I visited a firm that hires out palletizing cells to poultry and vegetable plants, a season at a time. They need a palletizing robot arm on its own pedestal, with a clamp gripper that takes a whole pallet layer of crates. They would take 400 a year.

- **Load:** 250 kg, gripper included, at 3.15 m from the centre of turning. Crates must hang level throughout.
- **Layer:** four crates of 600 × 400 × 215 mm, up to 30 kg each, for a 1,200 × 800 mm pallet. A rib runs round each crate, its underside 155 mm below the rim.
- **Stations:** anywhere round the arm. Pallet centres are 2.4 m out, on conveyors 600 mm high. Finished stacks reach 2.2 m above the floor, and a layer needs 200 mm of lift above its place.
- **Pace:** 95°/s on the large movements and 240°/s when turning the layer, three shifts a day. Layers must land within 2 mm of the same place.
- **Site:** floor space 1.4 × 2.0 m; complete unit under 3 tonnes.
- **Washing:** hosed down nightly, IP67.
- **Supply:** their cabinet holds the drives and stop circuit. It gives 400 V, 3 kW on average, through a size 16 B plug, 24 V and signals through a 12-pole M23 plug, and 24 V and a CAN bus for the gripper through a 6-pole M17 plug. Air is 6 bar.
- **Tool face:** ISO 9409-1-160, since some hirers bring their own grippers.

Hired units get rough treatment. New crews creep into the ends of travel, which must do no lasting harm. If power or air fails, nothing may drop, and a fitter must be able to free each movement by hand. Between hires the arm comes off its pedestal and must return without re-teaching.

We have our own machining, fabrication, paint and assembly shops, and regular foundries, forges, moulders, gear cutters, spring makers, extruders and electrical suppliers.

---

## How high and how far the wrist must go

I set the shoulder 815 mm above the arm's base and 300 mm out from the turning axis. The lower arm is 1,280 mm, the upper arm 1,350 mm, and the tool axis lies 260 mm beyond the wrist pivot. With the arms opened to 160°, shoulder to wrist is 2,590 mm, so the reach is 300 + 2,590 + 260 = 3,150 mm.

The highest rim is at 2.2 + 0.2 = 2.4 m, and the wrist pivot sits 542 mm above it, at 2,942 mm. Standing on the floor, the arm gets only to 815 + 1,280 + 1,350 × sin 20° = 2,557 mm, so the pedestal has to raise it. At 2.4 m out, any pedestal from about 520 to 1,650 mm serves both bottom and top layers. I take 1,400 mm.

Load cases are 2.45 kN of payload at full reach, the drives' peak torques, and an emergency stop taken as 1 g sideways. For the pedestal I add about 18 kNm of standing tilt to 17 kNm of drive reaction: 35 kNm.

## Keeping crates level and weight near the column

| Question | Chosen | Alternative and why it loses |
|---|---|---|
| Level load | Two rods and an elbow link, forming parallelograms | A driven tilt joint holds 2.45 kN × 0.26 m = 0.64 kNm all day, adds over 20 kg at the wrist, and can tip the crates on a fault |
| Driving the upper arm | Motor at the shoulder, 500 mm crank and parallel rod | A drive at the elbow puts over 100 kg there: 1.3 kNm more on axis 2 |
| Balancing the lower arm | Spring balancer, about 80 kg | A counterweight at 0.5 m needs about 690 kg for the same 3.4 kNm of relief, which takes the unit past 3 tonnes. With neither, axis 2 holds about 7.8 kNm, above its reducer's 7.0 |

## What each axis needs and gets

Torque is motor × ratio × 0.85, capped by the reducer.

| Axis | Needed | Lasting / peak |
|---|---|---|
| 1, turning | Payload inertia 250 × 3.15² = 2,480 kg m²; to 95°/s in 0.7 s, 5.9 kNm plus the arm's own share | 4.9 / 12.2 kNm |
| 2, lower arm | 7.8 kNm, about 4.4 after balancing (estimates) | 5.9 / 17.3 kNm |
| 3, upper arm | Payload 2.45 × 1.35 = 3.3 kNm; about 4.6 with the arm | 5.9 / 17.3 kNm |
| 4, tool | 250 kg spread over the layer, 43 kg m²; to 240°/s in 0.3 s, 0.60 kNm | 0.55 / 1.65 kNm |

Axes 1 to 3 share one 34 Nm motor. Its air gap is 110 mm across and 125 mm long: 2 × 34 / (π × 0.11² × 0.125) = 14 kPa of shear, modest for a closed, uncooled motor.

Axis 1 has a hollow reducer, so the cables rise through its middle. A 26:129 spur stage drives it from a motor set to one side. The teeth's 0.24 mm of play, divided by the reducer's 37.3, is only about 0.1 mm at full reach.

Eighteen M16 screws join each shoulder reducer to its link. At 90 kN each and a friction of 0.15 they hold 24 kNm against 17.3.

## Rods, balancer and elbow

- **Parallel rod:** at the 20° limit its lever is 500 × sin 20° = 171 mm, so the peak drive puts 17.3 / 0.171 = 101 kN in it. The cast I-section has about 2,600 mm²: 39 MPa. The buffer between the arms meets the rod at mid-length and bends it with up to 17.3 / (0.5 × cos 19°) = 36.6 kN: 36.6 × 1.28 / 4 = 11.7 kNm on about 60,000 mm³ is 195 MPa, plus about 20 MPa of axial load, where common ductile iron yields at 250 MPa.
- **Levelling rods:** the stop case gives about 2.2 kNm at the wrist. The shortest lever is 132 mm, hence 17 kN. Tube of 36 × 4 mm buckles at 59 kN in the longer rod.
- **Balancer:** two nested springs, 32 N/mm together, pull 13 kN with the arm fully forward. The elbow journal carries this outside the fork. Its 40 mm seat, bored 21 mm, sees 13 kN × 19 mm / 5,800 mm³ = 43 MPa. The can has no vent. The 76 mm rod's full stroke adds 4,536 mm² × 293 mm = 1.3 litres to about 17 litres of air. If a can at 50 °C is then hosed down to 10 °C, the pressure falls by about 0.2 bar, which is 90 N on the rod beside the springs' 3.4 to 13 kN.

## Rough crews and end stops

Polyurethane buffers meet axes 2 and 3, and the angle between the arms, 1° past their limits. Axis 1 needs its full turn, so its pin pushes a sliding dog against one of two ears. Peak torque puts 12.2 / 0.272 = 45 kN on the 25 mm pin. With a 15.5 mm lever that is about 455 MPa, which tempered 42CrMo4 bears. Once its seat is strong enough, the pin is the piece to replace after a crash.

## Gripping four crates

Six 63 mm guided cylinders close with 0.6 × 2,803 mm² = 1,680 N each, with 10 mm of stroke left. The jaws press the crates together and hook 15 mm under their ribs. A centre bar keeps the inner rims down.

## Pieces at 400 a year

This volume pays for sand-casting patterns and jigs, but not for dies.

| Pieces | Material | Process and what it asks |
|---|---|---|
| Base, frame, gear housing, arms, crank, parallel rod, link, wrist housing, shoulder covers | Ductile iron | Sand casting, then milling, with seats over 100 mm ground; 1.2° draft, cored hollows, paired bearing seats finished in line |
| Motor housings, covers | Aluminium A356 | Sand casting, turning or facing, drilling |
| Pins, journals, stubs, motor shafts, stop pieces | 42CrMo4 | Turning; motor shafts also ground |
| Gear wheel; pinion | 42CrMo4; 16MnCr5 | Hobbing; pinion case-hardened |
| Levelling rods | S355 tube, cast steel eyes | Sawn, welded, then both eyes bored in one fixture |
| Balancer | S355; spring steel; acetal guides | Turning, coiling; spring ends ground, wire shot-peened; pull rod ground and hard-chromed |
| Pedestal | S235 | Sawn tube and cut plate, welded, then the seat milled |
| Gripper frame; jaws | Aluminium 6061; S235 | Sawn tube and laser-cut plate, welded; jaws folded |
| Covers, brackets | DC01, S235 | Laser cutting, some folding |

Reducers, bearings, stators, rotors, brakes, resolvers, seals, cylinders and valves are bought.

## Cables that twist

The main harness lies loose for 1 m in the base and takes ±180° there. One branch then follows both arms, tied to brackets. At the tool, 3.75 m of cable and hose lies in a spiral on a round tray and takes ±300°. A board in the frame reads the resolvers, and a battery keeps their turn counts.

## Building and servicing

The pedestal is welded before its top is milled. The turret, the shoulder with its two reducers, the upper arm, wrist, levelling rods, balancer and gripper follow; harness and covers come last. A round dowel and a diamond pin place the frame on its gear housing, because two round dowels 542 mm apart could bind. Gauge holes on all four axes allow recalibration.

## Check against the brief

The changes asked for below are still missing from the model that follows; it can't be released without them.

| Target | Verdict |
|---|---|
| 250 kg at 3.15 m | Met on torque with estimated weights: axes 2 and 3 hold at most 4.6 of a lasting 5.9 kNm; a heat run must confirm the motor's 34 Nm. Not shown on strength: stresses in the arms, frame and pedestal must be worked out for the load cases above |
| Level load | Met by the parallelograms: the rods match the arms at 1,280 and 1,350 mm, and no lever is under 132 mm |
| Four 30 kg crates | Met on estimated weight: 120 kg plus about 110 kg of gripper is 230 of 250 kg; the gripper is still to be weighed. The grip is to be tested with full crates in an emergency stop, since only the clamping keeps their inner sides up |
| Stack heights, all-round stations | Met: the pedestal's 1,400 mm lies between 520 and 1,650 mm, and axis 1 turns ±180° |
| 95 and 240°/s | Met: at most 3,240 rpm of 3,300 |
| Within 2 mm | To be tested |
| 1.4 × 2.0 m | Met: 1.22 × 1.77 m over the feet |
| Under 3 tonnes | Met: 2.66 t, partly estimated |
| IP67 | To be tested, with the rod seal worn and 0.2 bar of suction in the balancer. The base's sole has no gasket and needs sealant on site. The valve terminal and crate sensors must be ordered to IP67, which the parts list doesn't say yet. A 4 mm vent would let the hose into the balancer, so it has none. Its pull rod is hard-chromed against rust and runs through a seal behind the guide ring; a cap closes the rod below the swivel, whose bearing has its own seals |
| 3 kW average, three shifts | To be tested, spring life included |
| Plugs, air, tool face | Met: 16 B, 12-pole M23 and 6-pole M17 sockets, cylinders for 6 bar, six M12 threads on a 160 mm circle |
| Nothing drops | Met: brakes hold 60 × 203.5 = 12.2 kNm against 7.8; rod locks hold 2,140 N against 1,680 |
| Hand release | Open on the four axes: their guarded buttons need 24 V, which the cabinet can't give in a power cut, so each unit needs a 24 V, 2 Ah battery on an M23 plug, which must still be added to the parts list. One brake at a time takes 0.75 A, so it lasts 2 / 0.75 = 2.7 hours. The arm must be slung first, since a freed axis can fall. To be tested on the jaws without air: their rod locks and valves can be worked by hand, since the valves keep air on the jaws; the crates must be propped first |
| Return without re-teaching | To be tested: a round dowel and a diamond pin place the base, as on the frame, because two round dowels 800 mm apart could bind. The diamond pin's 0.06 mm of play is 0.06 / 800 × 3,150 = 0.24 mm at full reach |
| Creeping into the ends | Missed on axis 1, whose pin presses its seat in the iron with up to 45 kN / (25 × 36 mm) × 6.6 = 330 MPa at the drive's peak, while common ductile iron yields at 250 MPa; to be tested on the buffers of axes 2 and 3, which see up to 17.3 / 0.206 = 84 kN each if the drive pushes at its peak, and on the one between the arms; missed on axis 4, where only the controller protects the cable spiral. Axis 4 needs a hard stop for 1.65 kNm, with a dog that trails round since the travel is 600°; its room at the wrist has to be worked out |

A full-speed runaway is beyond the buffers and stop pin. These and the pin's seat must be resized to catch the loaded arm at 95°/s, with a buffer on axis 1 too, since a stiff pin takes up hardly any energy; they may need more room. The seat must also stay below yield when the drive pushes. The frame still has thick places that the foundry can't feed, and needs coring out before its pattern is ordered. The lower arm's fork and the upper arm's elbow hub may also hold voids, so I ask for ultrasound on the first castings. The twisting harness is a wearing part.

design.py (build123d, millimetres) builds the pieces and their assembly, and ends with product, the parts list, where each made piece names the folder of its shop programs. Its other words: bodies: what moves as one, the first standing still; joins: how the copies of a body hold; joints: a tree, each at 0 in the pose drawn; stops: copies that meet at the end of a range; loops: pins that close a linkage; couples: gears, screws, belts and cables; followers: pushed along until they touch; springs: their two ends; order: each copy with the way it comes from, and how far; show: about six seconds of the product at work; stands: false if it is held, hung or bolted down; mounted: what a wall, door or bench holds; pushed: stays until it is moved on; yearly: how many are made in a year; spec: the ratings, loads, sizes and flows of such a product; drives: what moves each axis; tools: tool points with their payload; unit: two parts of one bought reducer or screw; harnesses: wires and cables with their ends, holds and runs, cut to length. Part 1 of 5:

FILE: design.py
"""Four-axis palletizing robot, 250 kg at 3.15 m, on its pedestal, with a clamp gripper for a layer of crates."""
import functools
import math
from bisect import bisect
from collections import defaultdict, namedtuple
from itertools import accumulate
from types import SimpleNamespace

from build123d import *


# Links are drawn in side view: x along the link, z along its joint axes, +z to the robot's left, where the balancer is.
# Holes: "at" is the face, with z out of the metal. kind: clear, nut or fine (through; plain, tapped, or tapped at a pitch of 1.5), tap, blind, dowel or seat.
Holes = namedtuple("Holes", "at points d depth kind sink", defaults=("clear", None))
Bearing = namedtuple("Bearing", "name bore outside width grams")
CENTRE = [(0, 0)]
FLIP = Rot(180, 0, 0)


def polar(radius, angle, origin=(0, 0)):
    return origin[0] + radius * math.cos(math.radians(angle)), origin[1] + radius * math.sin(math.radians(angle))


def circle_of(radius, count, first=0):
    return [polar(radius, first + 360 * k / count) for k in range(count)]


def grid(xs, ys):
    return [(x, y) for y in ys for x in xs]


def up(z, place=(0, 0)):
    return Pos(*place, z)


def down(z, place=(0, 0)):
    return Pos(*place, z) * FLIP


def facing(point, normal, x_dir=(1, 0, 0)):
    return Plane(point, x_dir, normal).location


def oblong(x0, y0, x1, y1, radius=0):
    return [(x0, y0, radius), (x1, y0, radius), (x1, y1, radius), (x0, y1, radius)]


def mirrored(half):
    return [*half, *[(-x, *rest) for x, *rest in reversed(half)]]


# ---------------------------------------------------------------- shop standards
DRAFT = 1.2
SLOPE = math.tan(math.radians(DRAFT))
LEAD_IN = 1
PLAY, PILOT_PLAY = 0.02, 0.01  # off the radius of a pin; of a pilot that centres a gear, h6 in H7
# Seats over 100 are too wide for the boring head, and are ground to H7 instead
PRESS, LIGHT_PRESS, K5 = 0.02, 0.01, 0.005  # on the radius of a pressed fit; of a ground seat under a gear; under a bearing
K_FACTOR = 0.38  # all sheet is bent to an inside radius of one thickness
SETBACK = 2 - math.pi / 4 * (1 + K_FACTOR)  # outside of a square bend to its line, in thicknesses
FAR = 3000
PITCH = {3: 0.5, 4: 0.7, 5: 0.8, 6: 1, 8: 1.25, 10: 1.5, 12: 1.75, 16: 2, 20: 2.5, 24: 3}
CLEAR = {4: 4.5, 5: 5.5, 6: 6.6, 8: 9, 10: 11, 12: 13.5, 16: 17.5, 20: 21, 24: 25}
CAP_HEAD = {4: (7, 3), 5: (8.5, 4), 6: (10, 5), 8: (13, 6), 10: (16, 8), 12: (18, 10), 16: (24, 14), 20: (30, 17)}  # ISO 4762: head, key
BUTTON_HEAD = {6: (10.5, 4), 10: (17.5, 6)}  # ISO 7380
# Cap screws are class 12.9. They, the plugs and the threads of the balancer go in with thread locker.
KEY_DEPTH = {6: 3.5, 8: 4}  # DIN 6885, in the shaft
O_RINGS = {"Deck": 289.5, "Deck screw": 12, "Main motor": 76.5, "Wrist motor": 56.5, "Base reducer": 206.5, "Shoulder reducer": 168, "Wrist reducer": 91,
           "Output": 129, "Crank": 59}  # radius of the cord's middle
GASKET = 0.5  # as cut; the screws squeeze it by a fifth
LID_GASKET, FOAM_GASKET, LAND = (2, 1.6), (5, 3.5), 18  # rubber on milled lands and foam on cast ones: as cut, as squeezed; width of a land
SHIM = 0.5
SMALL_WASHER = {8: (8.4, 15, 1.6), 12: (13, 20, 2), 16: (17, 24, 2)}  # hardened, under heads that bear on aluminium and those of the main joints
CORD, GROOVE_WIDTH, GROOVE_DEPTH = 3, 4.2, 2.3  # O-rings in face grooves

# ---------------------------------------------------------------- skeleton and pose
SHOULDER = (-300, 815)
LOWER_ARM, UPPER_ARM, CRANK = 1280, 1350, 500
WRIST_OUT, WRIST_DROP = 260, 247
REAR_LEG, FRONT_LEG = polar(405, 14), polar(435, 139)  # legs of the elbow link
BALANCER_PIN = polar(300, 93, SHOULDER)
LEAN, DIP = -3, 16  # axis 2 forward of upright, axis 3 below level
BASE_TURN = GRIPPER_TURN = 21
AXIS_1 = -90 - BASE_TURN
RANGE_1, RANGE_2, RANGE_3, RANGE_4, ARMS_APART = (-180, 180), (-42, 85), (-20, 120), (-300, 300), (20, 160)
OVERRUN = 1  # degrees from the end of a range to its stop
ELBOW = polar(LOWER_ARM, 90 + LEAN, SHOULDER)
WRIST = polar(-UPPER_ARM, DIP, ELBOW)
LEVEL_PIN = (SHOULDER[0] + REAR_LEG[0], SHOULDER[1] + REAR_LEG[1])
BALANCER_SPAN = math.dist(ELBOW, BALANCER_PIN)

# ---------------------------------------------------------------- bearings
ROD_BEARING = Bearing("Rod bearing", 40, 68, 38, 550)
CRANK_BEARING = Bearing("Crank bearing", 120, 180, 28, 2100)
ELBOW_BEARING = Bearing("Elbow bearing", 55, 90, 23, 550)
LINK_BEARING = Bearing("Link bearing", 60, 95, 46, 1250)
WRIST_BEARING = Bearing("Wrist bearing", 40, 68, 19, 280)
SWIVEL_BEARING = Bearing("Swivel bearing", 20, 52, 22, 230)
SEAL_WIDTH = 7

# ---------------------------------------------------------------- stops of axes 2 and 3
BUFFER, BUFFER_PLATE = (80, 50, 40), 6  # polyurethane on a steel plate: it gives 18, and the screw heads lie 28 deep
BUFFER_HOLES = Holes(up(BUFFER[2]), [(-25, 0), (25, 0)], CLEAR[6], BUFFER[2], sink=(12, BUFFER[2] - BUFFER_PLATE))
HORN = [(100, 0, 0), (248, 0, 4), (248, 36, 12), (100, 100, 0)]  # cast on a hub; its face is y = 0
HORN_REACH, HORN_Z, HORN_GAUGE = 206, 123, (229, 20)  # middle of the buffer that it meets; its hole for a gauge pin

# ---------------------------------------------------------------- pedestal
PEDESTAL_HEIGHT = 1400
TOP_X, TOP_FRONT, TOP_REAR, TOP_PLATE = 550, -770, 880, 30
TOP_THICK, TOP_SEAT = 28, (-400, 800)  # milled flat under the base after welding
LEG, RAIL_WIDTH, RAIL_HEIGHT = 140, 120, 90
LEG_WALL, LEG_CORNER, TUBE_WALL, TUBE_CORNER = 10, 15, 8, 12  # hot-finished sections
LEG_X, LEG_YS = TOP_X - 12 - LEG / 2, (TOP_FRONT + 12 + LEG / 2, TOP_REAR - 12 - LEG / 2)
RAIL_LEVELS = (PEDESTAL_HEIGHT - TOP_THICK - RAIL_HEIGHT / 2, PEDESTAL_HEIGHT - 480)
FOOT, FOOT_THICK = 280, 20
FOOT_HOLES = Holes(up(FOOT_THICK), grid((-105, 105), (-105, 105)), 26, FOOT_THICK)  # for the site's M24 floor anchors
LEG_LENGTH = PEDESTAL_HEIGHT - TOP_THICK - FOOT_THICK
SHORT_RAIL, LONG_RAIL = 2 * LEG_X - LEG, LEG_YS[1] - LEG_YS[0] - LEG
BEARER, BEARER_YS = 2 * LEG_X - RAIL_WIDTH, (-410, 410)  # rails under the base
PANEL_SIZE, PANEL_THICK = (SHORT_RAIL - 10, RAIL_LEVELS[0] - RAIL_LEVELS[1] + 40), 2
RAIL_TAPS = Holes(facing((0, RAIL_WIDTH / 2, 0), (0, 1, 0)), [(-300, 0), (300, 0)], 5, TUBE_WALL, "nut")
ANCHORS = [polar(400, 45 + 90 * k + side) for k in range(4) for side in (-7.5, 7.5)]  # 8 x M24 on a circle of 800
TOP_TAPS = Holes(up(TOP_THICK), ANCHORS, 24, TOP_THICK, "nut")
TOP_DOWEL_ANGLE = -45
TOP_DOWELS = Holes(up(TOP_THICK), circle_of(400, 2, TOP_DOWEL_ANGLE), 20, 20, "dowel")  # a round dowel and a diamond pin put the robot back in its place
TOP_PIN_LENGTH, TOP_DIAMOND_HEAD = 40, (19.94, 3, 14)  # head: over its lands, width of a land, over its relieved sides
TOP_HOLDS = Holes(up(TOP_PLATE), grid((-350, 350), (-560, TOP_REAR - 11)), CLEAR[6], TOP_PLATE)  # hold it on the mill

# ---------------------------------------------------------------- base
BASE_FOOT, BASE_WALL, BASE_TAIL, NECK_TOP, NECK_PLATE = 88, 20, 212, 225, 38
BASE_OUTLINE = mirrored([(245, -360, 60), (360, -245, 60), (360, 270, 100), (335, 380, 100), (335, 850, 20)])
BASE_POCKET = mirrored([(236, -338, 40), (338, -236, 40), (338, 265, 80), (313, 375, 80), (313, 760, 20)])
TAIL_END, TAIL_LEAN = 780, 11
TAIL_SIDE = [(252, 70, 0), (252, 0, 0), (TAIL_END, 0, 0), (TAIL_END + BASE_TAIL * math.tan(math.radians(TAIL_LEAN)), BASE_TAIL, 8), (410, BASE_TAIL, 90)]
TAIL_TRAY = oblong(-311, 100, 311, 470, 14)
TAIL_BOX, TAIL_HATCH = oblong(-311, 490, 311, TAIL_END, 14), oblong(-200, 500, 200, 750, 30)  # room behind the sockets
CLIP_RIB, CLIP_RIB_TOP = oblong(-320, 508, 320, 536), 22
NECK = [(0, 70, 0), (322, 70, 0), (318, 92, 0), (268, 136, 80), (232, 152, 40), (187, 185, 40), (185, NECK_TOP, 0), (0, NECK_TOP, 0)]
NECK_ROOM = [(0, 0, 0), (305, 0, 0), (305, 70, 20), (255, 114, 40), (220, 130, 30), (160, 172, 10), (160, NECK_TOP - NECK_PLATE, 5), (0, NECK_TOP - NECK_PLATE, 0)]
ANCHOR_BOSS, DOWEL_BOSS, BASE_RIB = 26, 30, 16
ANCHOR_HOLES = Holes(up(BASE_FOOT), ANCHORS, CLEAR[24], BASE_FOOT)
BASE_DOWELS = Holes(down(0), [(x, -y) for x, y in TOP_DOWELS.points], TOP_DOWELS.d, 22, "dowel")
NECK_SEAT = Holes(up(NECK_TOP), CENTRE, 190, NECK_PLATE, "seat")
NECK_HOLES = Holes(up(NECK_TOP), circle_of(132, 12, 15), CLEAR[20], NECK_PLATE)
# The washers of the anchors and the heads of the screws to the reducer bear on cast pads, spot-faced down to the skin
ANCHOR_FACES = Holes(ANCHOR_HOLES.at, ANCHORS, 48, 0)
NECK_FACES = Holes(down(NECK_TOP - NECK_PLATE), NECK_HOLES.points, 36, 0)
TAIL_FACE = Pos(0, TAIL_END, 0) * Rot(-90 - TAIL_LEAN, 0, 0) * Pos(0, -105, 0)
TAIL_WINDOW, CONNECTOR_PLATE, PLATE_THICK = oblong(-150, -55, 150, 55, 15), oblong(-180, -85, 180, 85, 10), 3
TAIL_TAPS = Holes(TAIL_FACE, [*grid((-166, -83, 0, 83, 166), (-70, 70)), (-166, 0), (166, 0)], 6, 12, "tap")
SOCKET_XS = {"signal": 65, "customer": 115, "air": -110}
SOCKETS = {"signal": (25, 30), "customer": (20, 24), "air": (20, 24)}  # thread, across flats
POWER_AT, POWER_SOCKET, POWER_CUTOUT = (-20, 0), (113, 43, 29), (82, 35)  # heavy-duty housing of size 16 B
POWER_TAPS = Holes(up(PLATE_THICK, POWER_AT), grid((-51.5, 51.5), (-16, 16)), 4, PLATE_THICK, "nut")
LID_THICK = 2
LID_TAPS = Holes(up(BASE_TAIL), [*grid(range(-300, 301, 120), (481, 789)), *grid((-320, 320), (575, 695))], 6, 12, "tap")
EARTH_TAP = Holes(up(BASE_FOOT, (-250, 660)), CENTRE, 6, 12, "tap")  # masked from the paint
HOIST_TAPS = [Holes(facing((side * (335 - 178 * SLOPE), 445, 178), (side, 0, SLOPE), (0, side, 0)), CENTRE, 16, 22, "nut") for side in (-1, 1)]
SIDE_TAPS = [Holes(facing((side * (x - 76 * SLOPE), y, 76), (side, 0, SLOPE), (0, side, 0)), CENTRE, 6, 10, "tap") for x, y in ((335, 732), (360, 87)) for side in (-1, 1)]
POINTER_TAPS = Holes(up(BASE_FOOT, (334, -90)), [(0, -25), (0, 25)], 6, 12, "tap")
POINTER_FLAT = [(-45, -12, 5), (45, -12, 5), (45, 60, 0), (30, 235, 0), (30, 272, 5), (-45, 272, 5)]
POINTER_BENDS = ((24, 80), (244, -80))
# Stop of axis 1: a pin under the gear housing pushes a dog along its bar to one of two ears, so that the axis has its full turn
STOP_ANGLE, STOP_RADIUS, STOP_PIN, DOG_BAR = 39, 272, (25, 60), (25, 200)
DOG_LEVEL, DOG_RADIUS, DOG_HALF, DOG_TRAVEL = 240, 45, 16, 34
STOP_AT = Rot(0, 0, STOP_ANGLE) * Pos(STOP_RADIUS, 0)
DOG_AT = STOP_AT * facing((0, 0, DOG_LEVEL), (0, 1, 0))
STOP_DOG = [(DOG_BAR[0] / 2 + 0.1, -DOG_HALF, 0.5), (DOG_RADIUS, -DOG_HALF, 1), (DOG_RADIUS, DOG_HALF, 1), (DOG_BAR[0] / 2 + 0.1, DOG_HALF, 0.5)]
EARS, EAR_TOP, EAR_ROOT = oblong(-32, -106, 36, 106, 10), 264, 186
DOG_BAR_SEAT = Holes(DOG_AT * up(DOG_BAR[1] / 2 + 3), CENTRE, DOG_BAR[0], DOG_BAR[1] + 6, "dowel")

# ---------------------------------------------------------------- axis 1
SKIRT_BOTTOM, RING_BOTTOM, RING_STEP, DECK_BOTTOM, DECK_TOP = 224, 292, 320, 394, 442
RING_RADIUS, RIB_COUNT, SCALLOP = 297, 24, (44, 18, 84)  # scallop: width, depth, height
RING_SECTION = [(200, SKIRT_BOTTOM + 8, 0), (204, SKIRT_BOTTOM + 8, 0), (204, SKIRT_BOTTOM, 0), (218, SKIRT_BOTTOM, 4), (236, RING_BOTTOM, 6),
                (RING_RADIUS - 2, RING_BOTTOM, 5), (RING_RADIUS + 1, DECK_BOTTOM, 0),
                (252, DECK_BOTTOM, 0), (250, RING_STEP + 4, 0), (250, RING_STEP, 0), (200, RING_STEP, 0)]
MODULE, WHEEL_TEETH, PINION_TEETH, GEAR_WIDTH, BACKLASH, PINION_HUB = 3, 129, 26, 24, 0.12, 24
MOTOR_1_ANGLE = -51
MOTOR_1 = polar(MODULE * (WHEEL_TEETH + PINION_TEETH) / 2, MOTOR_1_ANGLE)
MOTOR_1_FACE, GEAR_LEVEL, CHAMBER_TOP, CHAMBER_RADIUS, PINION_ROOM = 446, 397, 427, 208, 48
RATIO_1, RATIO_SHOULDER, RATIO_4, EFFICIENCY = 37.3, 203.52, 81, 0.85  # cycloidal reducers
RING_SEAT = Holes(up(RING_STEP), CENTRE, 400, RING_STEP - RING_SECTION[0][1], "seat")
RING_TAPS = Holes(up(RING_STEP), circle_of(222, 12), 16, 26, "tap")
RING_HOLES = Holes(down(RING_BOTTOM), circle_of(271, RIB_COUNT // 2, 15 - MOTOR_1_ANGLE), CLEAR[16], DECK_BOTTOM - RING_BOTTOM, sink=(26, 25))
DRAIN_TAP = Holes(Rot(0, 0, MOTOR_1_ANGLE + 150) * facing((RING_RADIUS, 0, RING_STEP + 14), (1, 0, 0), (0, 1, 0)), CENTRE, 16, 48, "fine")
RIB_TAPS = [Holes(Rot(0, 0, MOTOR_1_ANGLE + 150 + 360 * k / RIB_COUNT) * facing((RING_RADIUS - 0.5, 0, 344), (1, 0, 0), (0, 1, 0)), CENTRE, 8, 9, "tap") for k in range(1, RIB_COUNT)]
STOP_PIN_SEAT = Holes(down(RING_BOTTOM, polar(STOP_RADIUS, BASE_TURN + STOP_ANGLE + AXIS_1 - RANGE_1[0])), CENTRE, STOP_PIN[0], 36, "dowel")
# With axis 1 at 0, a gauge with two pins goes into the neck and the skirt
NECK_GAUGE = Holes(facing((0, 185.5, 210), (0, 1, 0)), CENTRE, 8, 12, "dowel")
SKIRT_GAUGE = Holes(facing((223, 0, 243), (1, 0, 0), (0, 1, 0)), CENTRE, 8, 12, "dowel")
WHEEL_WEB, WHEEL_RECESS, WHEEL_BORE = 13, 340, 150
WHEEL_HOLES = Holes(up(WHEEL_WEB), circle_of(90, 6), CLEAR[8], WHEEL_WEB)
GUIDE_RADIUS, GUIDE_RIM, GUIDE_FLANGE = 64, 108, 6
GUIDE_PROFILE = [(58, -215, 2), (GUIDE_RADIUS - 0.1, -215, 1), (GUIDE_RADIUS - 0.1, 0), (GUIDE_RIM, 0), (GUIDE_RIM, GUIDE_FLANGE, 1), (58, GUIDE_FLANGE, 2)]
GUIDE_HOLES = Holes(up(GUIDE_FLANGE), circle_of(99, 4, 45), CLEAR[6], GUIDE_FLANGE)
TRUNK_BUSH = (35, 60, 72)  # split rubber bush that grips the harness, potted between the cables: bore, hole, rim

# Bought reducers, from the output face at z = 0 toward the motor. Each entry: radius, from, to
BASE_REDUCER = SimpleNamespace(case=(RING_SEAT.d / 2, 7, 135), flange=(245, RING_STEP - NECK_TOP, 123), carrier=(170, 0, 135), pilot=(NECK_SEAT.d / 2, -8, 0),
                               bore=80, case_holes=RING_TAPS, o_ring=O_RINGS["Base reducer"], planets=None)


# ---------------------------------------------------------------- servo motors: z = 0 is the flange, the shaft points to -z
def motor_sizes(**given):
    m = SimpleNamespace(**given)
    m.shield_top = m.body + 14
    m.rim, m.brake_top = m.shield_top + GASKET, m.shield_top + m.brake[1]
    m.front_at, m.rear_at = 8, m.shield_top - 5 - m.rear.width
    m.floor = m.front_at + m.front.width
    m.gear_from, m.gear_to = GEAR_LEVEL - MOTOR_1_FACE, -6  # the gear with its hub
    m.seat, m.brake_seat = m.stator + 0.1, m.rear.bore - 2  # the stator is bonded in, so it holds when the housing is hot
    m.front_seat, m.rear_seat, m.tip = m.front.bore / 2 + K5, m.rear.bore / 2 + K5, m.brake_top + RESOLVER_LENGTH - 1.5
    m.keyed = ((m.end, (m.gear_from + m.gear_to) / 2), (m.brake_seat, (m.shield_top + m.brake_top) / 2 + 2))  # pinion, brake hub: diameter, middle
    m.foot = m.radius + round((m.body - m.flange[1]) * SLOPE, 1)
    m.flange_holes = Holes(up(m.flange[1]), circle_of(m.bolt_circle / 2, 4, 45), CLEAR[m.bolt], m.flange[1])
    m.body_taps = Holes(up(m.body), circle_of(m.radius - 6.5, 4, 45), 5, 12, "tap")
    m.shield_holes = Holes(up(m.shield_top), m.body_taps.points, CLEAR[5], 14, sink=(10, 8))
    m.cover_taps = Holes(up(m.shield_top), [polar(m.radius - 11, a) for a in (65, 155, 205, 295)], 6, 9, "tap")
    m.brake_taps = Holes(up(m.shield_top), circle_of(m.brake[0] - 7, 3, 60), 5, 18, "nut")
    m.lead_hole = Holes(up(m.shield_top), [(m.post, -m.gland_y)], 22, 18)
    m.earth_tap = Holes(up(m.shield_top, (m.post + 3, 30)), CENTRE, 6, 18, "nut")
    m.cover_holes = Holes(up(m.length), m.cover_taps.points, CLEAR[6], m.length - m.rim, sink=(11, 5))
    m.gland_z = m.shield_top + 34
    m.gland_holes = Holes(facing((m.box[0] - (34 - GASKET) * SLOPE, 0, m.gland_z), (1, 0, SLOPE), (0, 1, 0)), [(-m.gland_y, 0), (m.gland_y, 0)], 20, COVER_WALL, "fine")
    m.housing = [(m.seal / 2, -4, 0.5), (m.pilot / 2 - PILOT_PLAY, -4, 1), (m.pilot / 2 - PILOT_PLAY, 0), (m.flange[0], 0, 1), (m.flange[0], m.flange[1], 1), (m.foot, m.flange[1]),
                 (m.radius, m.body), (m.seat, m.body, 1), (m.seat, m.stack[0]), (m.stator - 4, m.stack[0]), (m.stator - 4, m.floor), (m.front.outside / 2, m.floor, 1),
                 (m.front.outside / 2, m.front_at), (m.seal / 2 - 3, m.front_at), (m.seal / 2 - 3, SEAL_WIDTH - 4), (m.seal / 2, SEAL_WIDTH - 4)]
    m.shield = [(m.rear.outside / 2, m.body - 4, 1), (m.seat - 2 * PLAY, m.body - 4, 1), (m.seat - 2 * PLAY, m.body), (m.radius, m.body, 0.5), (m.radius, m.shield_top, 0.5),
                (m.rear.outside / 2 - 4, m.shield_top), (m.rear.outside / 2 - 4, m.shield_top - 5 + WAVE), (m.rear.outside / 2, m.shield_top - 5 + WAVE)]
    m.shaft = [(0, m.gear_from + 1), (m.end / 2 + LIGHT_PRESS, m.gear_from + 1, 1), (m.end / 2 + LIGHT_PRESS, m.gear_to), (m.front_seat, m.gear_to, 1), (m.front_seat, m.floor),
               (m.hub + 2, m.floor), (m.hub + 2, m.stack[0]), (m.hub + PRESS, m.stack[0]), (m.hub + PRESS, m.rear_at, 1), (m.rear_seat, m.rear_at),
               (m.rear_seat, m.shield_top + 4, 0.5), (m.brake_seat / 2 + PRESS, m.shield_top + 4), (m.brake_seat / 2 + PRESS, m.brake_top + 3, 0.5),
               (RESOLVER_BORE / 2 + PRESS, m.brake_top + 3), (RESOLVER_BORE / 2 + PRESS, m.tip, 0.5), (0, m.tip)]
    m.end_tap = Holes(down(m.gear_from + 1), CENTRE, 6, 18, "tap")
    m.tip_tap = Holes(up(m.tip), CENTRE, 5, 10, "tap")
    return m


COVER_WALL, WAVE = 6, 2  # WAVE: the spring washer behind the rear bearing, as fitted
RESOLVER_BORE, RESOLVER_RADIUS, RESOLVER_LENGTH, RESOLVER_SCREWS = 12, 24, 22, [(0, -31), (0, 31)]
# At the peak of 100 Nm the flank of the gear's key bears 85 MPa. The main stator has a coil on each tooth, which keeps its end windings short.
MAIN = motor_sizes(name="Main", radius=93, body=180, length=272, flange=(120, 16), bolt_circle=215, bolt=12, pilot=130, seal=52, stator=80, rotor=55, hub=20, stack=(38, 163),
                   end_winding=11, torque=(34, 100), amps=18, brake=(56, 38), end=28, key=(8, 7), key_lengths=(36, 32), box=(128, 48), post=63, gland_y=20,
                   front=Bearing("Main front bearing", 35, 72, 17, 290), rear=Bearing("Main rear bearing", 30, 62, 16, 200))
SMALL = motor_sizes(name="Wrist", radius=71, body=124, length=206, flange=(92, 12), bolt_circle=165, bolt=8, pilot=95, seal=40, stator=58, rotor=33, hub=14, stack=(42, 102),
                    end_winding=15, torque=(8, 24), amps=4.5, brake=(38, 28), end=19, key=(6, 6), key_lengths=(36, 22), box=(104, 42), post=42, gland_y=16,
                    front=Bearing("Wrist front bearing", 25, 62, 17, 230), rear=Bearing("Wrist rear bearing", 20, 52, 15, 140))

# ---------------------------------------------------------------- frame: x as in the room, y above the base's face
CHEEK_IN, CHEEK_STEP, CHEEK_OUT, CHEEK_RADIUS, CHEEK_EDGE = 150, 185, 280, 249, 14
OUTPUT_FACE = 135
CHEEK = [(*SHOULDER, CHEEK_RADIUS), (-368, DECK_BOTTOM - 10, 30), (-66, DECK_BOTTOM - 10, 30), (-66, 700, 30)]
STOP_BLOCK = oblong(-90, 596, -6, 712, 12)
NOSE_TOP, NOSE_BUFFER_X = 596, -438
NOSE = [(-399, DECK_BOTTOM, 0), (-250, DECK_BOTTOM, 0), (-250, 418, 0), (-382, 418, 12), (-430, 556, 8), (-408, 556, 4), (-408, NOSE_TOP, 4), (-469, NOSE_TOP, 4)]
HEEL_FACE, SHELF_TOP = SHOULDER[0] - BUFFER[2], SHOULDER[1] - BUFFER[2]
HEEL = [(-414, 560, 0), (HEEL_FACE, 560, 3), (HEEL_FACE, 652, 3), (-372, 652, 8), (-414, 588, 0)]  # inside each cheek
SHELF = [(-520, 725, 8), (-464, 725, 8), (-464, SHELF_TOP, 2), (-547, SHELF_TOP, 0), (-547, 765, 4)]  # inside the left cheek
FRAME_BUFFERS = [*[facing((NOSE_BUFFER_X, NOSE_TOP, z), (0, 1, 0), (0, 0, 1)) for z in (-54, 28)],  # axis 2 forward
                 *[facing((HEEL_FACE, SHOULDER[1] - HORN_REACH, z), (1, 0, 0), (0, 1, 0)) for z in (-HORN_Z, HORN_Z)],  # axis 2 back, axis 3 up
                 facing((SHOULDER[0] - HORN_REACH, SHELF_TOP, HORN_Z), (0, 1, 0))]  # axis 3 down
NOSE_WINDOW = (505, 220, 96)  # height, length, width
DECK = [(-300, -140, 30), (-140, -308, 30), (200, -308, 40), (274, -225, 80), (308, 0, 300), (274, 225, 80), (200, 308, 40), (-140, 308, 30), (-300, 140, 30)]
DECK_PLAN = Rot(-90, 0, 0)  # the deck seen from above
LEVEL_BRACKET = [(-260, 1015, 36), (-90, 790, 36), (*LEVEL_PIN, 52), (140, 1005, 30)]
BRACKET_FACES = (-246, -274)
BALANCER_LUG = [(*BALANCER_PIN, 45), (-378, 1015, 16), (-235, 1025, 16)]
PIVOT_LUG, PIVOT_BOSS, EYE_CENTRE = 55, 47, 27  # lug's thickness and radius; from its face to the middle of the rod
BALANCER_Z, LOWER_ROD_Z, UPPER_ROD_Z = 250, -355, -177
CHEEK_POCKET = [(-392, 446, 12), (-62, 446, 12), (-62, 690, 10), (-88, 690, 8), (-190, 572, 150), (-436, 572, 12)]
POCKET_FLOOR = 166
CHEEK_CORES = [(19, (-438, 622)), (13, (-82, 728))]  # lighten the thick corners from inside
BOARD_WINDOW = [(-382, 452, 6), (-200, 452, 6), (-184, 468, 24), (-80, 468, 6), (-80, 566, 6), (-382, 566, 6)]
BOARD_COVER_THICK, BUTTON, BUTTONS = 4, 19, grid((-322, -360), (489, 529))  # the brakes' release buttons
BATTERY_WINDOW, BATTERY_COVER = oblong(-366, 516, -260, 556, 8), oblong(-378, 502, -248, 570, 6)
OVAL_AT, OVAL, OVAL_LEAD = (-286, 467), (126, 40), 44
BATTERY_AT, BATTERY = (-328, 536), (64, 34, 36)
COVER_PILOT, COVER_RADIUS, COVER_RIM = 392, 218, 14
CHEEK_FACES = (up(0, SHOULDER), down(0, SHOULDER))  # axis 3 on the left, axis 2 on the right
CHEEK_SEATS = [Holes(side * up(CHEEK_STEP), CENTRE, 330, CHEEK_STEP - CHEEK_IN, "seat") for side in CHEEK_FACES]
CHEEK_MOUTHS = [Holes(side * up(CHEEK_OUT), CENTRE, COVER_PILOT, CHEEK_OUT - CHEEK_STEP, "seat") for side in CHEEK_FACES]
CHEEK_TAPS = [Holes(side * up(CHEEK_STEP), circle_of(180, 24, 7.5), 12, 24, "tap") for side in CHEEK_FACES]
RIM_TAPS = [Holes(side * up(CHEEK_OUT), circle_of(209, 12, 15), 8, 18, "tap") for side in CHEEK_FACES]
DECK_TAPS = Holes(DECK_PLAN * down(DECK_BOTTOM), RING_HOLES.points, 16, 26, "tap")
RING_DOWEL_ANGLE = MOTOR_1_ANGLE + 90
RING_DOWELS = Holes(up(DECK_BOTTOM), circle_of(271, 2, RING_DOWEL_ANGLE), 12, 16, "dowel")
DECK_DOWELS = Holes(DECK_PLAN * down(DECK_BOTTOM), [(x, -y) for x, y in RING_DOWELS.points], 12, 16, "dowel")
# A round dowel places the frame, and a diamond pin clocks it: its head bears only across the line between the two.
RING_PIN_LENGTH, DIAMOND_HEAD = 30, (11.94, 2, 8)  # head: over its lands, width of a land, over its relieved sides
CENTRE_SEAT = Holes(DECK_PLAN * up(DECK_TOP), CENTRE, 180, 12, "seat")  # the seal that keeps the oil out of the cable way
FILL_TAP = Holes(DECK_PLAN * up(DECK_TOP, (150, 60)), CENTRE, 16, DECK_TOP - CHAMBER_TOP, "fine")
GUIDE_TAPS = Holes(DECK_PLAN * up(DECK_TOP), GUIDE_HOLES.points, 6, 9, "tap")
MOTOR_1_SEAT = Holes(DECK_PLAN * up(MOTOR_1_FACE, MOTOR_1), CENTRE, MAIN.pilot, 8, "seat")
MOTOR_1_TAPS = Holes(MOTOR_1_SEAT.at, MAIN.flange_holes.points, MAIN.bolt, 22, "tap")
FRAME_PIVOTS = (up(BALANCER_Z - EYE_CENTRE, BALANCER_PIN), down(LOWER_ROD_Z + EYE_CENTRE, LEVEL_PIN))
BATTERY_TAPS = Holes(up(CHEEK_OUT), grid((-350, -276), (509, 563)), 4, 8, "tap")
BOARD_COVER_TAPS = Holes(down(-CHEEK_OUT), [(x, -y) for x, y in (*grid((-380, -292, -204), (443,)), *grid((-160, -82), (459,)), *grid((-380, -281, -181, -82), (575,)),
                                                                 (-391, 509), (-71, 517))], 5, 10, "tap")
BOARD_AT, BOARD_SIZE, BOARD_THICK, SPACER = down(-POCKET_FLOOR, (-290, 509)), (170, 104), 1.6, 10
BOARD_TAPS = Holes(BOARD_AT, grid((-79, 0, 79), (-46, 46)), 4, 8, "tap")
BOARD_WAY = Holes(down(-POCKET_FLOOR, (-115, 520)), CENTRE, 50, POCKET_FLOOR - CHEEK_IN)
LINK_CABLE, FEEDBACK_CABLE, BATTERY_CABLE = 9, 7.3, 4.5
ENTRY_HOLES = [(polar(14, angle), d) for angle, d in zip(range(210, 540, 60), (LINK_CABLE, *[FEEDBACK_CABLE] * 4, BATTERY_CABLE))]  # one for each cable
FORK_TAPS = [Holes(face, [(-108, 0), (156, 0)], 16, 24, "tap", (28, 2)) for face in (up(308, (0, 419)), down(-308, (0, 419)))]  # for fork-lift pockets
EDGE_TAPS = [Holes(taps.at, [(24, 0)], 6, 12, "tap") for taps in FORK_TAPS]
RIM_NOTCH = Holes(up(CHEEK_OUT, polar(238, 163, SHOULDER)), CENTRE, 8, 46, "tap", (32, 30))
SPARE_TAPS = Holes(up(CHEEK_OUT), [(-436, 604), (-378, 412), (-196, 412), (-164, 612)], 10, 12, "tap")
DECK_CLIP_TAPS = Holes(DECK_PLAN * up(DECK_TOP), [(14, -270), (14, 270)], 6, 12, "tap")
DECK_EARTH_TAP = Holes(DECK_PLAN * up(DECK_TOP, (130, 185)), CENTRE, 6, 12, "tap")  # masked from the paint
NOSE_TAPS = Holes(DECK_PLAN * up(DECK_TOP, (-262, 0)) * Rot(0, 0, -90), [(-20, 0), (20, 0)], 6, 12, "tap")
SHOULDER_REDUCER = SimpleNamespace(case=(CHEEK_SEATS[0].d / 2, 7, 120), flange=(190, CHEEK_STEP - OUTPUT_FACE, 80), carrier=(140, 0, 117), pilot=(50, -6, 0), bore=26,
                                   case_holes=CHEEK_TAPS[0], o_ring=O_RINGS["Shoulder reducer"], planets=(68, 42, 131, 151))
OUTPUT_BOLTS = [polar(radius, group + side * step) for group in (60, 180, 300) for radius, step in ((112, 8), (112, 24), (78, 12)) for side in (-1, 1)]

# shoulder cover: z = 0 on the cheek
COVER_FACE = 38
COVER_SECTION = [(MAIN.pilot / 2, 10, 0), (135, 10, 10), (182, -2, 0), (183, -6, 0), (COVER_PILOT / 2 - PILOT_PLAY, -6, 0), (COVER_PILOT / 2 - PILOT_PLAY, 0, 0), (COVER_RADIUS, 0, 0),
                 (COVER_RADIUS - 0.5, COVER_RIM - 4, 3), (199, COVER_RIM - 4, 2), (192, 24, 10), (128, COVER_FACE - 5, 0), (126, COVER_FACE, 0), (MAIN.pilot / 2, COVER_FACE, 0)]
COVER_SEAT = Holes(up(COVER_FACE), CENTRE, MAIN.pilot, COVER_FACE - 10, "seat")
COVER_TAPS = Holes(up(COVER_FACE), MAIN.flange_holes.points, MAIN.bolt, 20, "tap")
COVER_HOLES = Holes(up(COVER_RIM), RIM_TAPS[0].points, CLEAR[8], COVER_RIM)
OIL_TAPS = Holes(up(COVER_FACE), [polar(168, a) for a in (90, 148, 270)], 16, COVER_FACE, "fine")
DRAIN_BOSS = oblong(-42, -190, 42, -130, 8)

# ---------------------------------------------------------------- lower arm, crank, parallel rod
LOWER_ROWS = [(20, -40, 146, -124, 84, 4, 0), (130, -26, 178, -122, 85, 4, 0), (250, -20, 198, -116, 94, 4, 0), (450, -34, 205, -110, 108, 4, 0), (700, -56, 182, -108, 108, 4, 0),
              (960, -68, 143, -110, 110, 4, 0), (1170, -72, 102, -116, 116, 4, 0), (1280, -66, 70, -114, 114, 4, 0)]
LOWER_SIDES = (17, 17, 17, 17, 17, 22, 40, 52)  # the side walls thicken into the fork, which bears the balancer's overhung pull
LOWER_WALL, FOOT_RADIUS, FOOT_FLANGE, FOOT_RING = 17, 162, (-92, -OUTPUT_FACE), (48, 90)
FORK_RADIUS, FORK_IN, FORK_OUT = 88, 67, 124
FORK_SLOT = [(1040, 220, 0), (1095, 30, 60), (930, -130, 0), (1420, -130, 0), (1420, 220, 0)]
OUTPUT_SEAT = Holes(up(OUTPUT_FACE), CENTRE, 2 * SHOULDER_REDUCER.pilot[0], 8, "seat")
OUTPUT_TAPS = Holes(up(OUTPUT_FACE), OUTPUT_BOLTS, 16, 26, "tap")
FOOT_SEAT, FOOT_TAPS = OUTPUT_SEAT._replace(at=down(-OUTPUT_FACE)), OUTPUT_TAPS._replace(at=down(-OUTPUT_FACE))
CRANK_SEAT = Holes(up(FOOT_RING[1]), CENTRE, CRANK_BEARING.outside - PRESS, CRANK_BEARING.width + 1, "seat")
FORK_SEATS = [Holes(side * up(FORK_OUT), [(LOWER_ARM, 0)], 82, FORK_OUT - FORK_IN, "seat") for side in (Pos(), FLIP)]
HATCH, HATCH_PAD = (84, 44), (136, 66)  # cable hatches on the right of both arms
LOWER_HATCHES = [down(-116, place) for place in ((400, 88), (930, 44))]
UPPER_HATCHES = [down(-63, place) * Rot(0, 0, -11) for place in ((-400, 158), (-1040, 48))]
HATCH_SCREWS = [(-56, 0), (56, 0)]
SIDE_HOLE = Holes(up(100), [(290, 75)], 14, 24)
BELLY_PAD = Rot(0, 0, -90 - RANGE_2[1] - OVERRUN) * Pos(NOSE_BUFFER_X - SHOULDER[0], NOSE_TOP + BUFFER[2] - SHOULDER[1])  # meets the buffers on the nose
FOOT_HORN, FOOT_HORN_FACE = Rot(0, 0, 180 - RANGE_2[0] + OVERRUN), 4 - OUTPUT_FACE
CRANK_HORNS = ((Rot(0, 0, 270 - RANGE_3[0] + OVERRUN), HORN), (Rot(0, 0, 180 - RANGE_3[1] - OVERRUN), [(x, -y, r) for x, y, r in reversed(HORN)]))
LUG_IN, LUG_OUT = 33, 63  # both forks that carry the parallel rod
CRANK_OUTLINE = [(0, 0, 152), (275, -102, 50), (CRANK, 0, 56), (290, 250, -222)]
CRANK_SIDE = [(-170, 95, 0), (175, 95, 10), (305, LUG_IN, 20), (580, LUG_IN, 0), (580, LUG_OUT - 4, 0), (375, LUG_OUT - 4, 20), (335, 78, 20), (175, OUTPUT_FACE - 5, 30),
              (-170, OUTPUT_FACE - 5, 0)]
CRANK_BRIDGE, CRANK_FAR_LUG = [(250, -170, 0), (296, -170, 0), (345, -25, 10), (300, -5, 10)], 250
CRANK_PAD, CRANK_PAD_FACE = [(296, -180, 0), (440, -120, 0), (350, -38, 22), (296, -50, 22)], 92
CRANK_SPIGOT = [(40, 61), (CRANK_BEARING.bore / 2 - PILOT_PLAY, 61, 1), (CRANK_BEARING.bore / 2 - PILOT_PLAY, 90), (64, 90), (64, 100), (40, 100)]  # g6: it floats between the reducers
# A gauge pin goes through the right cheek into the lower arm with axis 2 at 0, and through the left stop block into the crank with axis 3 at -15.
GAUGE_3, GAUGE_3_ANGLE = (-24, 622), -15
FOOT_GAUGE = Holes(FOOT_HORN * down(FOOT_HORN_FACE, HORN_GAUGE), CENTRE, 10, 14, "dowel")
CRANK_GAUGE = Holes(Rot(0, 0, -GAUGE_3_ANGLE) * Pos(SHOULDER).inverse() * up(CRANK_PAD_FACE, GAUGE_3), CENTRE, 10, 14, "dowel")
FRAME_GAUGES = (Holes(up(CHEEK_OUT - 8, GAUGE_3), CENTRE, 10, CHEEK_OUT - 8 - CHEEK_IN, "dowel"),
                Holes(Pos(SHOULDER) * Rot(0, 0, 90) * FOOT_HORN * down(-CHEEK_OUT, HORN_GAUGE), CENTRE, 10, CHEEK_OUT - CHEEK_IN, "dowel"))
LUG_SEATS = [Holes(side * up(LUG_OUT), [(CRANK, 0)], 50, LUG_OUT - LUG_IN, "seat") for side in (Pos(), FLIP)]
ROD_WIDTH, ROD_HALF, ROD_WEB, ROD_EYE = 92, 26, 7, 52
BACK_PAD = CRANK * math.sin(math.radians(ARMS_APART[0] - OVERRUN)) - ROD_WIDTH / 2 - BUFFER[2]
ARM_BUFFER = facing((LOWER_ARM / 2, -BACK_PAD, 0), (0, -1, 0))  # the parallel rod meets it when the arms fold or stretch too far
ROD_SEATS = Holes(up(30), [(0, 0), (LOWER_ARM, 0)], ROD_BEARING.outside - 2 * PRESS, 30 + ROD_BEARING.width / 2, "seat")
FORK_PIN = [(0, -45), (20, -45, 1), (20, 19), (25 - PLAY, 19, 1), (25 - PLAY, LUG_OUT), (42, LUG_OUT), (42, LUG_OUT + 7, 1.5), (0, LUG_OUT + 7)]
FORK_PIN_TAPS = [Holes(down(-45), CENTRE, 12, 26, "tap"), Holes(up(LUG_OUT + 7), CENTRE, 16, 20, "tap")]  # lock screw; puller
PIN_SLEEVE = [(CLEAR[12] / 2, -LUG_OUT - 7), (42, -LUG_OUT - 7, 1.5), (42, -LUG_OUT), (25 - PLAY, -LUG_OUT), (25 - PLAY, -19, 1), (20 + PLAY, -19, 0.5),
              (20 + PLAY, -47), (CLEAR[12] / 2, -47)]

# ---------------------------------------------------------------- upper arm and elbow
UPPER_ROWS = [(-1350, -44, 46, -50, 50, 5, 0), (-1200, -40, 83, -52, 52, 5, 0), (-1030, -20, 119, -54, 54, 5, 0), (-700, 40, 183, -57, 57, 5, 0),
              (-400, 80, 234, -58, 58, 5, 0), (-270, 66, 238, -58, 58, 5, 0),
              (-130, 24, 214, -58, 58, 5, 0), (0, -16, 176, -58, 58, 5, 0), (200, -20, 122, -58, 58, 5, 0), (380, -32, 74, -58, 58, 5, 0), (500, -42, 46, -58, 58, 5, 0)]
UPPER_WALL, HUB_RADIUS, HUB_IN, TIP_RADIUS, TIP_IN, TIP_OUT, TAIL_RADIUS = 13, 80, 26, 54, 25, 58, 55
ELBOW_WAY, TIP_SLOT = [(-225, 20, 0), (-60, -100, 0), (95, -100, 0), (95, 40, 20), (-225, 100, 20)], oblong(-1450, -100, -1245, 140)
TAIL_SLOT = [(215, -80, 0), (600, -80, 0), (600, 120, 0), (425, 120, 0), (425, 30, 20), (215, 20, 15)]
SIDE_SLOT = (Pos(-528, 141) * Rot(0, 0, 7), 218, 52)
ARM_BOSSES = [(-710, 142), (-696, 86), (-1184, 50), (-1184, -4), (-1115, 36), (-365, 180)]  # for customer equipment
ARM_BOSS_TAPS = Holes(up(60), ARM_BOSSES, 8, 8, "tap")
BUFFER_PAD, BUFFER_PAD_HALF = oblong(-275, 55, -232, 76, 5), 46
ELBOW_SEATS = [Holes(side * up(LUG_OUT), CENTRE, ELBOW_BEARING.outside - 2 * PRESS, ELBOW_BEARING.width + SEAL_WIDTH, "seat") for side in (Pos(), FLIP)]
TIP_SEATS = [Holes(side * up(TIP_OUT), [(-UPPER_ARM, 0)], WRIST_BEARING.outside - 2 * PRESS, WRIST_BEARING.width + SEAL_WIDTH, "seat") for side in (Pos(), FLIP)]
SHOULDER_STEP = 4  # a bearing's outer ring stops on so much, a side
ELBOW_BORE, TIP_BORE = (Holes(seats[0].at, seats[0].points, round(seats[0].d) - 2 * SHOULDER_STEP, 2 * half) for seats, half in ((ELBOW_SEATS, LUG_OUT), (TIP_SEATS, TIP_OUT)))
JOURNAL_THREAD, JOURNAL_SEAL = (80, 2, FORK_OUT - 3, FORK_OUT + 18), 65  # M80 x 2 for a KMK 16 nut
# The tie rod clamps journals, inner rings and spacer into one shaft; the spacer's length is picked to preload the bearings
SPACER_BORE, SPACER_TRACK, SPACER_HALF = 36, 60, LUG_OUT - ELBOW_SEATS[0].depth
ELBOW_SPACER = [(SPACER_BORE / 2, -SPACER_HALF, 1), (SPACER_TRACK / 2, -SPACER_HALF, 0.5), (SPACER_TRACK / 2, SPACER_HALF, 0.5), (SPACER_BORE / 2, SPACER_HALF, 1)]
LINK_HUB, LINK_PLATE, LINK_HUB_RADIUS = (-150, -335), (-285, -323), 68
LINK_PARTING = sum(LINK_PLATE) / 2
LEFT_JOURNAL = (ROD_BEARING.bore, BALANCER_Z - ROD_BEARING.width / 2, BALANCER_Z + ROD_BEARING.width / 2)  # outer seat: diameter, from, to
RIGHT_JOURNAL = (LINK_BEARING.bore, -LINK_HUB[0], -LINK_HUB[1])
JOURNAL_WASHER = [(10.5, 0), (24, 0, 0.5), (24, 5), (35, 5, 0.5), (35, 13, 0.5), (10.5, 13)]
ELBOW_CAP = [(34.95, 0, 1), (39, 0, 0.5), (39, 48, 4), (0, 48), (0, 44), (32, 44), (32, 6), (34.95, 6)]
LINK_SPACER = [(30.5, 0), (35, 0, 0.5), (35, LINK_HUB[0] - LINK_HUB[1] - 2 * LINK_BEARING.width, 0.5), (30.5, LINK_HUB[0] - LINK_HUB[1] - 2 * LINK_BEARING.width)]
TIE_ROD = 685

# ---------------------------------------------------------------- levelling linkage
LINK_OUTLINE = [(0, 0, 78), (*REAR_LEG, 50), (*FRONT_LEG, 50), (-377, -102, -300)]
LINK_WINDOWS = ([(215, 88, 36), (305, 96, 25)], [(-205, 218, 26), (-35, 122, 42), (105, 98, 50)])
LINK_SEATS = [Holes(face, CENTRE, LINK_BEARING.outside - PRESS, LINK_BEARING.width, "seat") for face in (up(LINK_HUB[0]), down(LINK_HUB[1]))]
LINK_PIVOTS = (up(UPPER_ROD_Z - EYE_CENTRE, FRONT_LEG), down(LOWER_ROD_Z + EYE_CENTRE, REAR_LEG))
EYE_RADIUS, EYE_HALF, EYE_NECK, EYE_NECK_WIDTH = 44, 22, 58, 52
EYE_SEAT = Holes(up(EYE_HALF), CENTRE, ROD_BEARING.outside - 2 * PRESS, EYE_HALF + ROD_BEARING.width / 2, "seat")
EYE_TAP = Holes(facing((EYE_NECK, 0, 0), (1, 0, 0), (0, 1, 0)), CENTRE, 20, 27, "nut")
LEVEL_TUBE = (36, 4)
PIVOT_DEPTH, PIVOT_GAP = 23, EYE_CENTRE - ROD_BEARING.width / 2
PIVOT_PIN = [(CLEAR[16] / 2, 1 - PIVOT_DEPTH), (20, 1 - PIVOT_DEPTH, 1), (20, 46), (24, 46), (24, 50), (36, 50), (36, 56, 1.5), (13, 56, 0.5), (13, 39), (CLEAR[16] / 2, 39)]
PIVOT_SPACER = [(20.1, 0), (24, 0, 0.5), (24, PIVOT_GAP, 0.5), (20.1, PIVOT_GAP)]

# ---------------------------------------------------------------- wrist: the origin is its pivot; heights count from the tool flange
WRIST_PLAN = Pos(-WRIST_OUT, -WRIST_DROP, 0) * DECK_PLAN
BOWL_RADIUS, BOWL_BOTTOM, BOWL_CEILING, BOWL_TOP, FLANGE_THICK = 122, 70, 120, 146, 26
WRIST_FORK, WRIST_FORK_FACES = [(0, 0, 54), (-275, -124, 18), (-275, -150, 18), (-150, -150, 18), (-20, -62, 36)], (62, 104)
WRIST_MAST, MAST_FACES = [(*FRONT_LEG, 50), (-300, -148, 20), (-175, -148, 20), (-95, -50, 20)], (-96, -126)
WRIST_PAD, WRIST_PAD_FACE = oblong(-305, -170, -235, -108, 8), 128
WRIST_PAD_TAPS = Holes(up(WRIST_PAD_FACE), [(-288, -139), (-252, -139)], 6, 12, "tap")
WRIST_SEATS = [Holes(side * up(WRIST_FORK_FACES[1]), CENTRE, 50, WRIST_FORK_FACES[1] - WRIST_FORK_FACES[0], "seat") for side in (Pos(), FLIP)]
STUB_TAPS = [Holes(seat.at, circle_of(34, 4, 45), 6, 14, "tap") for seat in WRIST_SEATS]
STUB_FIT = WRIST_SEATS[0].d / 2 + 1.5 * PRESS  # the stubs go into the fork chilled, and are jacked out from between the end caps

STUB = [(0, 33), (20, 33, 1), (20, TIP_OUT - SEAL_WIDTH + SHIM), (25 - PLAY, TIP_OUT - SEAL_WIDTH + SHIM, 1), (25 - PLAY, WRIST_FORK_FACES[0] - 1),
        (STUB_FIT, WRIST_FORK_FACES[0]), (STUB_FIT, WRIST_FORK_FACES[1]), (42, WRIST_FORK_FACES[1]), (42, 115, 1.5), (0, 115)]
STUB_HOLES = Holes(up(115), STUB_TAPS[0].points, CLEAR[6], 11, sink=(11, 6))
WRIST_PIVOT = down(UPPER_ROD_Z + EYE_CENTRE, FRONT_LEG)
BOWL_SEAT = Holes(WRIST_PLAN * down(BOWL_BOTTOM), CENTRE, 176, BOWL_CEILING - BOWL_BOTTOM, "seat")
BOWL_TAPS = Holes(BOWL_SEAT.at, circle_of(101, 8, 22.5), 10, 20, "tap")
MOTOR_4_SEAT = Holes(WRIST_PLAN * up(BOWL_TOP), CENTRE, SMALL.pilot, BOWL_TOP - BOWL_CEILING, "seat")
MOTOR_4_TAPS = Holes(MOTOR_4_SEAT.at, SMALL.flange_holes.points, SMALL.bolt, 16, "tap")
GREASE_TAPS = [Holes(WRIST_PLAN * facing((x, 0, 110), (x, 0, 0), (0, 1, 0)), CENTRE, 16, 40, "fine") for x in (-BOWL_RADIUS - 4, BOWL_RADIUS)]  # inlet, outlet
WRIST_REDUCER = SimpleNamespace(case=(BOWL_SEAT.d / 2, 5, 70), flange=(110, 22, BOWL_BOTTOM - FLANGE_THICK), carrier=(75, 0, 68), pilot=(30, -5, 0), bore=20,
                                case_holes=BOWL_TAPS, o_ring=O_RINGS["Wrist reducer"], planets=(46, 28, 73, 89))
TOOL_FLANGE = [(50, 0, 1), (100 - 2 * PLAY, 0, 1), (100 - 2 * PLAY, FLANGE_THICK, 1), (30, FLANGE_THICK, 1), (30, 8), (50, 8)]  # ISO 9409-1-160, with M12 threads
FLANGE_HOLES = Holes(down(0), circle_of(62, 6, 30), CLEAR[12], FLANGE_THICK, sink=(20, 13))
FLANGE_TAPS = Holes(down(0), circle_of(80, 6), 12, FLANGE_THICK, "nut")
FLANGE_DOWEL = Holes(down(0), [(0, 80)], 10, 13, "dowel")
# With axis 4 at 0, a gauge with two pins goes into the bowl and the flange
BOWL_GAUGE = Holes(WRIST_PLAN * Rot(0, 0, 135) * facing((BOWL_RADIUS, 0, BOWL_BOTTOM + 10), (1, 0, 0), (0, 1, 0)), CENTRE, 6, 10, "dowel")
FLANGE_GAUGE = Holes(Rot(0, 0, 135) * facing((100, 0, 19), (1, 0, 0), (0, 1, 0)), CENTRE, 6, 10, "dowel")
BOX_AT, BOX_SIZE = (-342, 60), (116, 92, 50)
BOX_SCREWS = [(-48, -36), (48, 36)]
BOX_TAPS = Holes(up(4, BOX_AT), BOX_SCREWS, 4, 4, "nut")
BOX_BRACKET = [(-240, -152, 5), (-240, -126, 5), (-352, -126, 10), (-352, 10, 10), (-280, 10, 5), (-280, 150, 4), (-262, 150, 3), (-262, 166, 3), (-318, 166, 3),
               (-318, 150, 3), (-300, 150, 4),
               (-300, 110, 5), (-404, 110, 5), (-404, 10, 5), (-380, 10, 5), (-380, -152, 10), (-282, -152, 5), (-282, -192, 4), (-300, -192, 3), (-300, -208, 3),
               (-244, -208, 3), (-244, -192, 3), (-262, -192, 4), (-262, -152, 5)]

# ---------------------------------------------------------------- balancer: z runs from the elbow's pin to the frame's
CAN_RADIUS, CAN_BORE, CAN_TOP, CAN_BOTTOM = 114, 108, 66, 700
CAN_THREAD = (218, 2)
PISTON_FACE, SPRING_SEAT, PULL_ROD, PULL_BORE = 112, 695, 38, 32
SPRING_STEP, SPRING_SPIGOTS = 10, (81.5, 59)  # each spring is centred on a step at both ends
SPRING_STEPS = {"Outer spring": 0, "Inner spring": SPRING_STEP}
PULL_END = round(BALANCER_SPAN) - EYE_NECK - 8
BALANCER_TUBE = [(CAN_THREAD[0] / 2, CAN_TOP), (CAN_RADIUS, CAN_TOP, 1), (CAN_RADIUS, CAN_BOTTOM, 1), (CAN_BORE, CAN_BOTTOM), (CAN_BORE, CAN_TOP + 22),
                 (CAN_THREAD[0] / 2, CAN_TOP + 22)]
BALANCER_CAP = [(0, EYE_NECK), (CAN_RADIUS, EYE_NECK, 3), (CAN_RADIUS, CAN_TOP), (107, CAN_TOP), (107, CAN_TOP + 4), (CAN_THREAD[0] / 2, CAN_TOP + 4),
                (CAN_THREAD[0] / 2, 84, 1.5), (25, 84, 1), (25, 76), (0, 76)]
END_WALL = [(44, SPRING_SEAT, 1), (50, SPRING_SEAT), (50, SPRING_SEAT - 2 * SPRING_STEP, 1), (SPRING_SPIGOTS[1], SPRING_SEAT - 2 * SPRING_STEP, 2),
            (SPRING_SPIGOTS[1], SPRING_SEAT - SPRING_STEP), (SPRING_SPIGOTS[0], SPRING_SEAT - SPRING_STEP, 2), (SPRING_SPIGOTS[0], SPRING_SEAT),
            (CAN_BORE - 0.2, SPRING_SEAT, 1), (CAN_BORE - 0.2, CAN_BOTTOM), (CAN_RADIUS, CAN_BOTTOM, 1), (CAN_RADIUS, 715, 4), (44, 715, 1)]
ROD_SEAL_AT, ROD_SEAL = 690, (2 * PULL_ROD, 100, 10)  # pressed into the end wall behind the guide ring, with its lip outward; the can has no vent
GUIDE_RING = [(PULL_ROD + 0.15, 690, 1), (49, 690, 0.5), (49, SPRING_SEAT), (44.03, SPRING_SEAT), (44.03, 715), (42.25, 715), (42.25, 718.2), (44.03, 718.2),
              (44.03, 723, 1), (PULL_ROD + 0.15, 723, 1)]
GUIDE_THREAD, GUIDE_END = (42, 2), 660
GUIDE_TUBE = [(20, 76), (25, 76, 0.5), (25, GUIDE_END, 1), (GUIDE_THREAD[0] / 2, GUIDE_END), (GUIDE_THREAD[0] / 2, GUIDE_END - 29), (20, GUIDE_END - 29)]
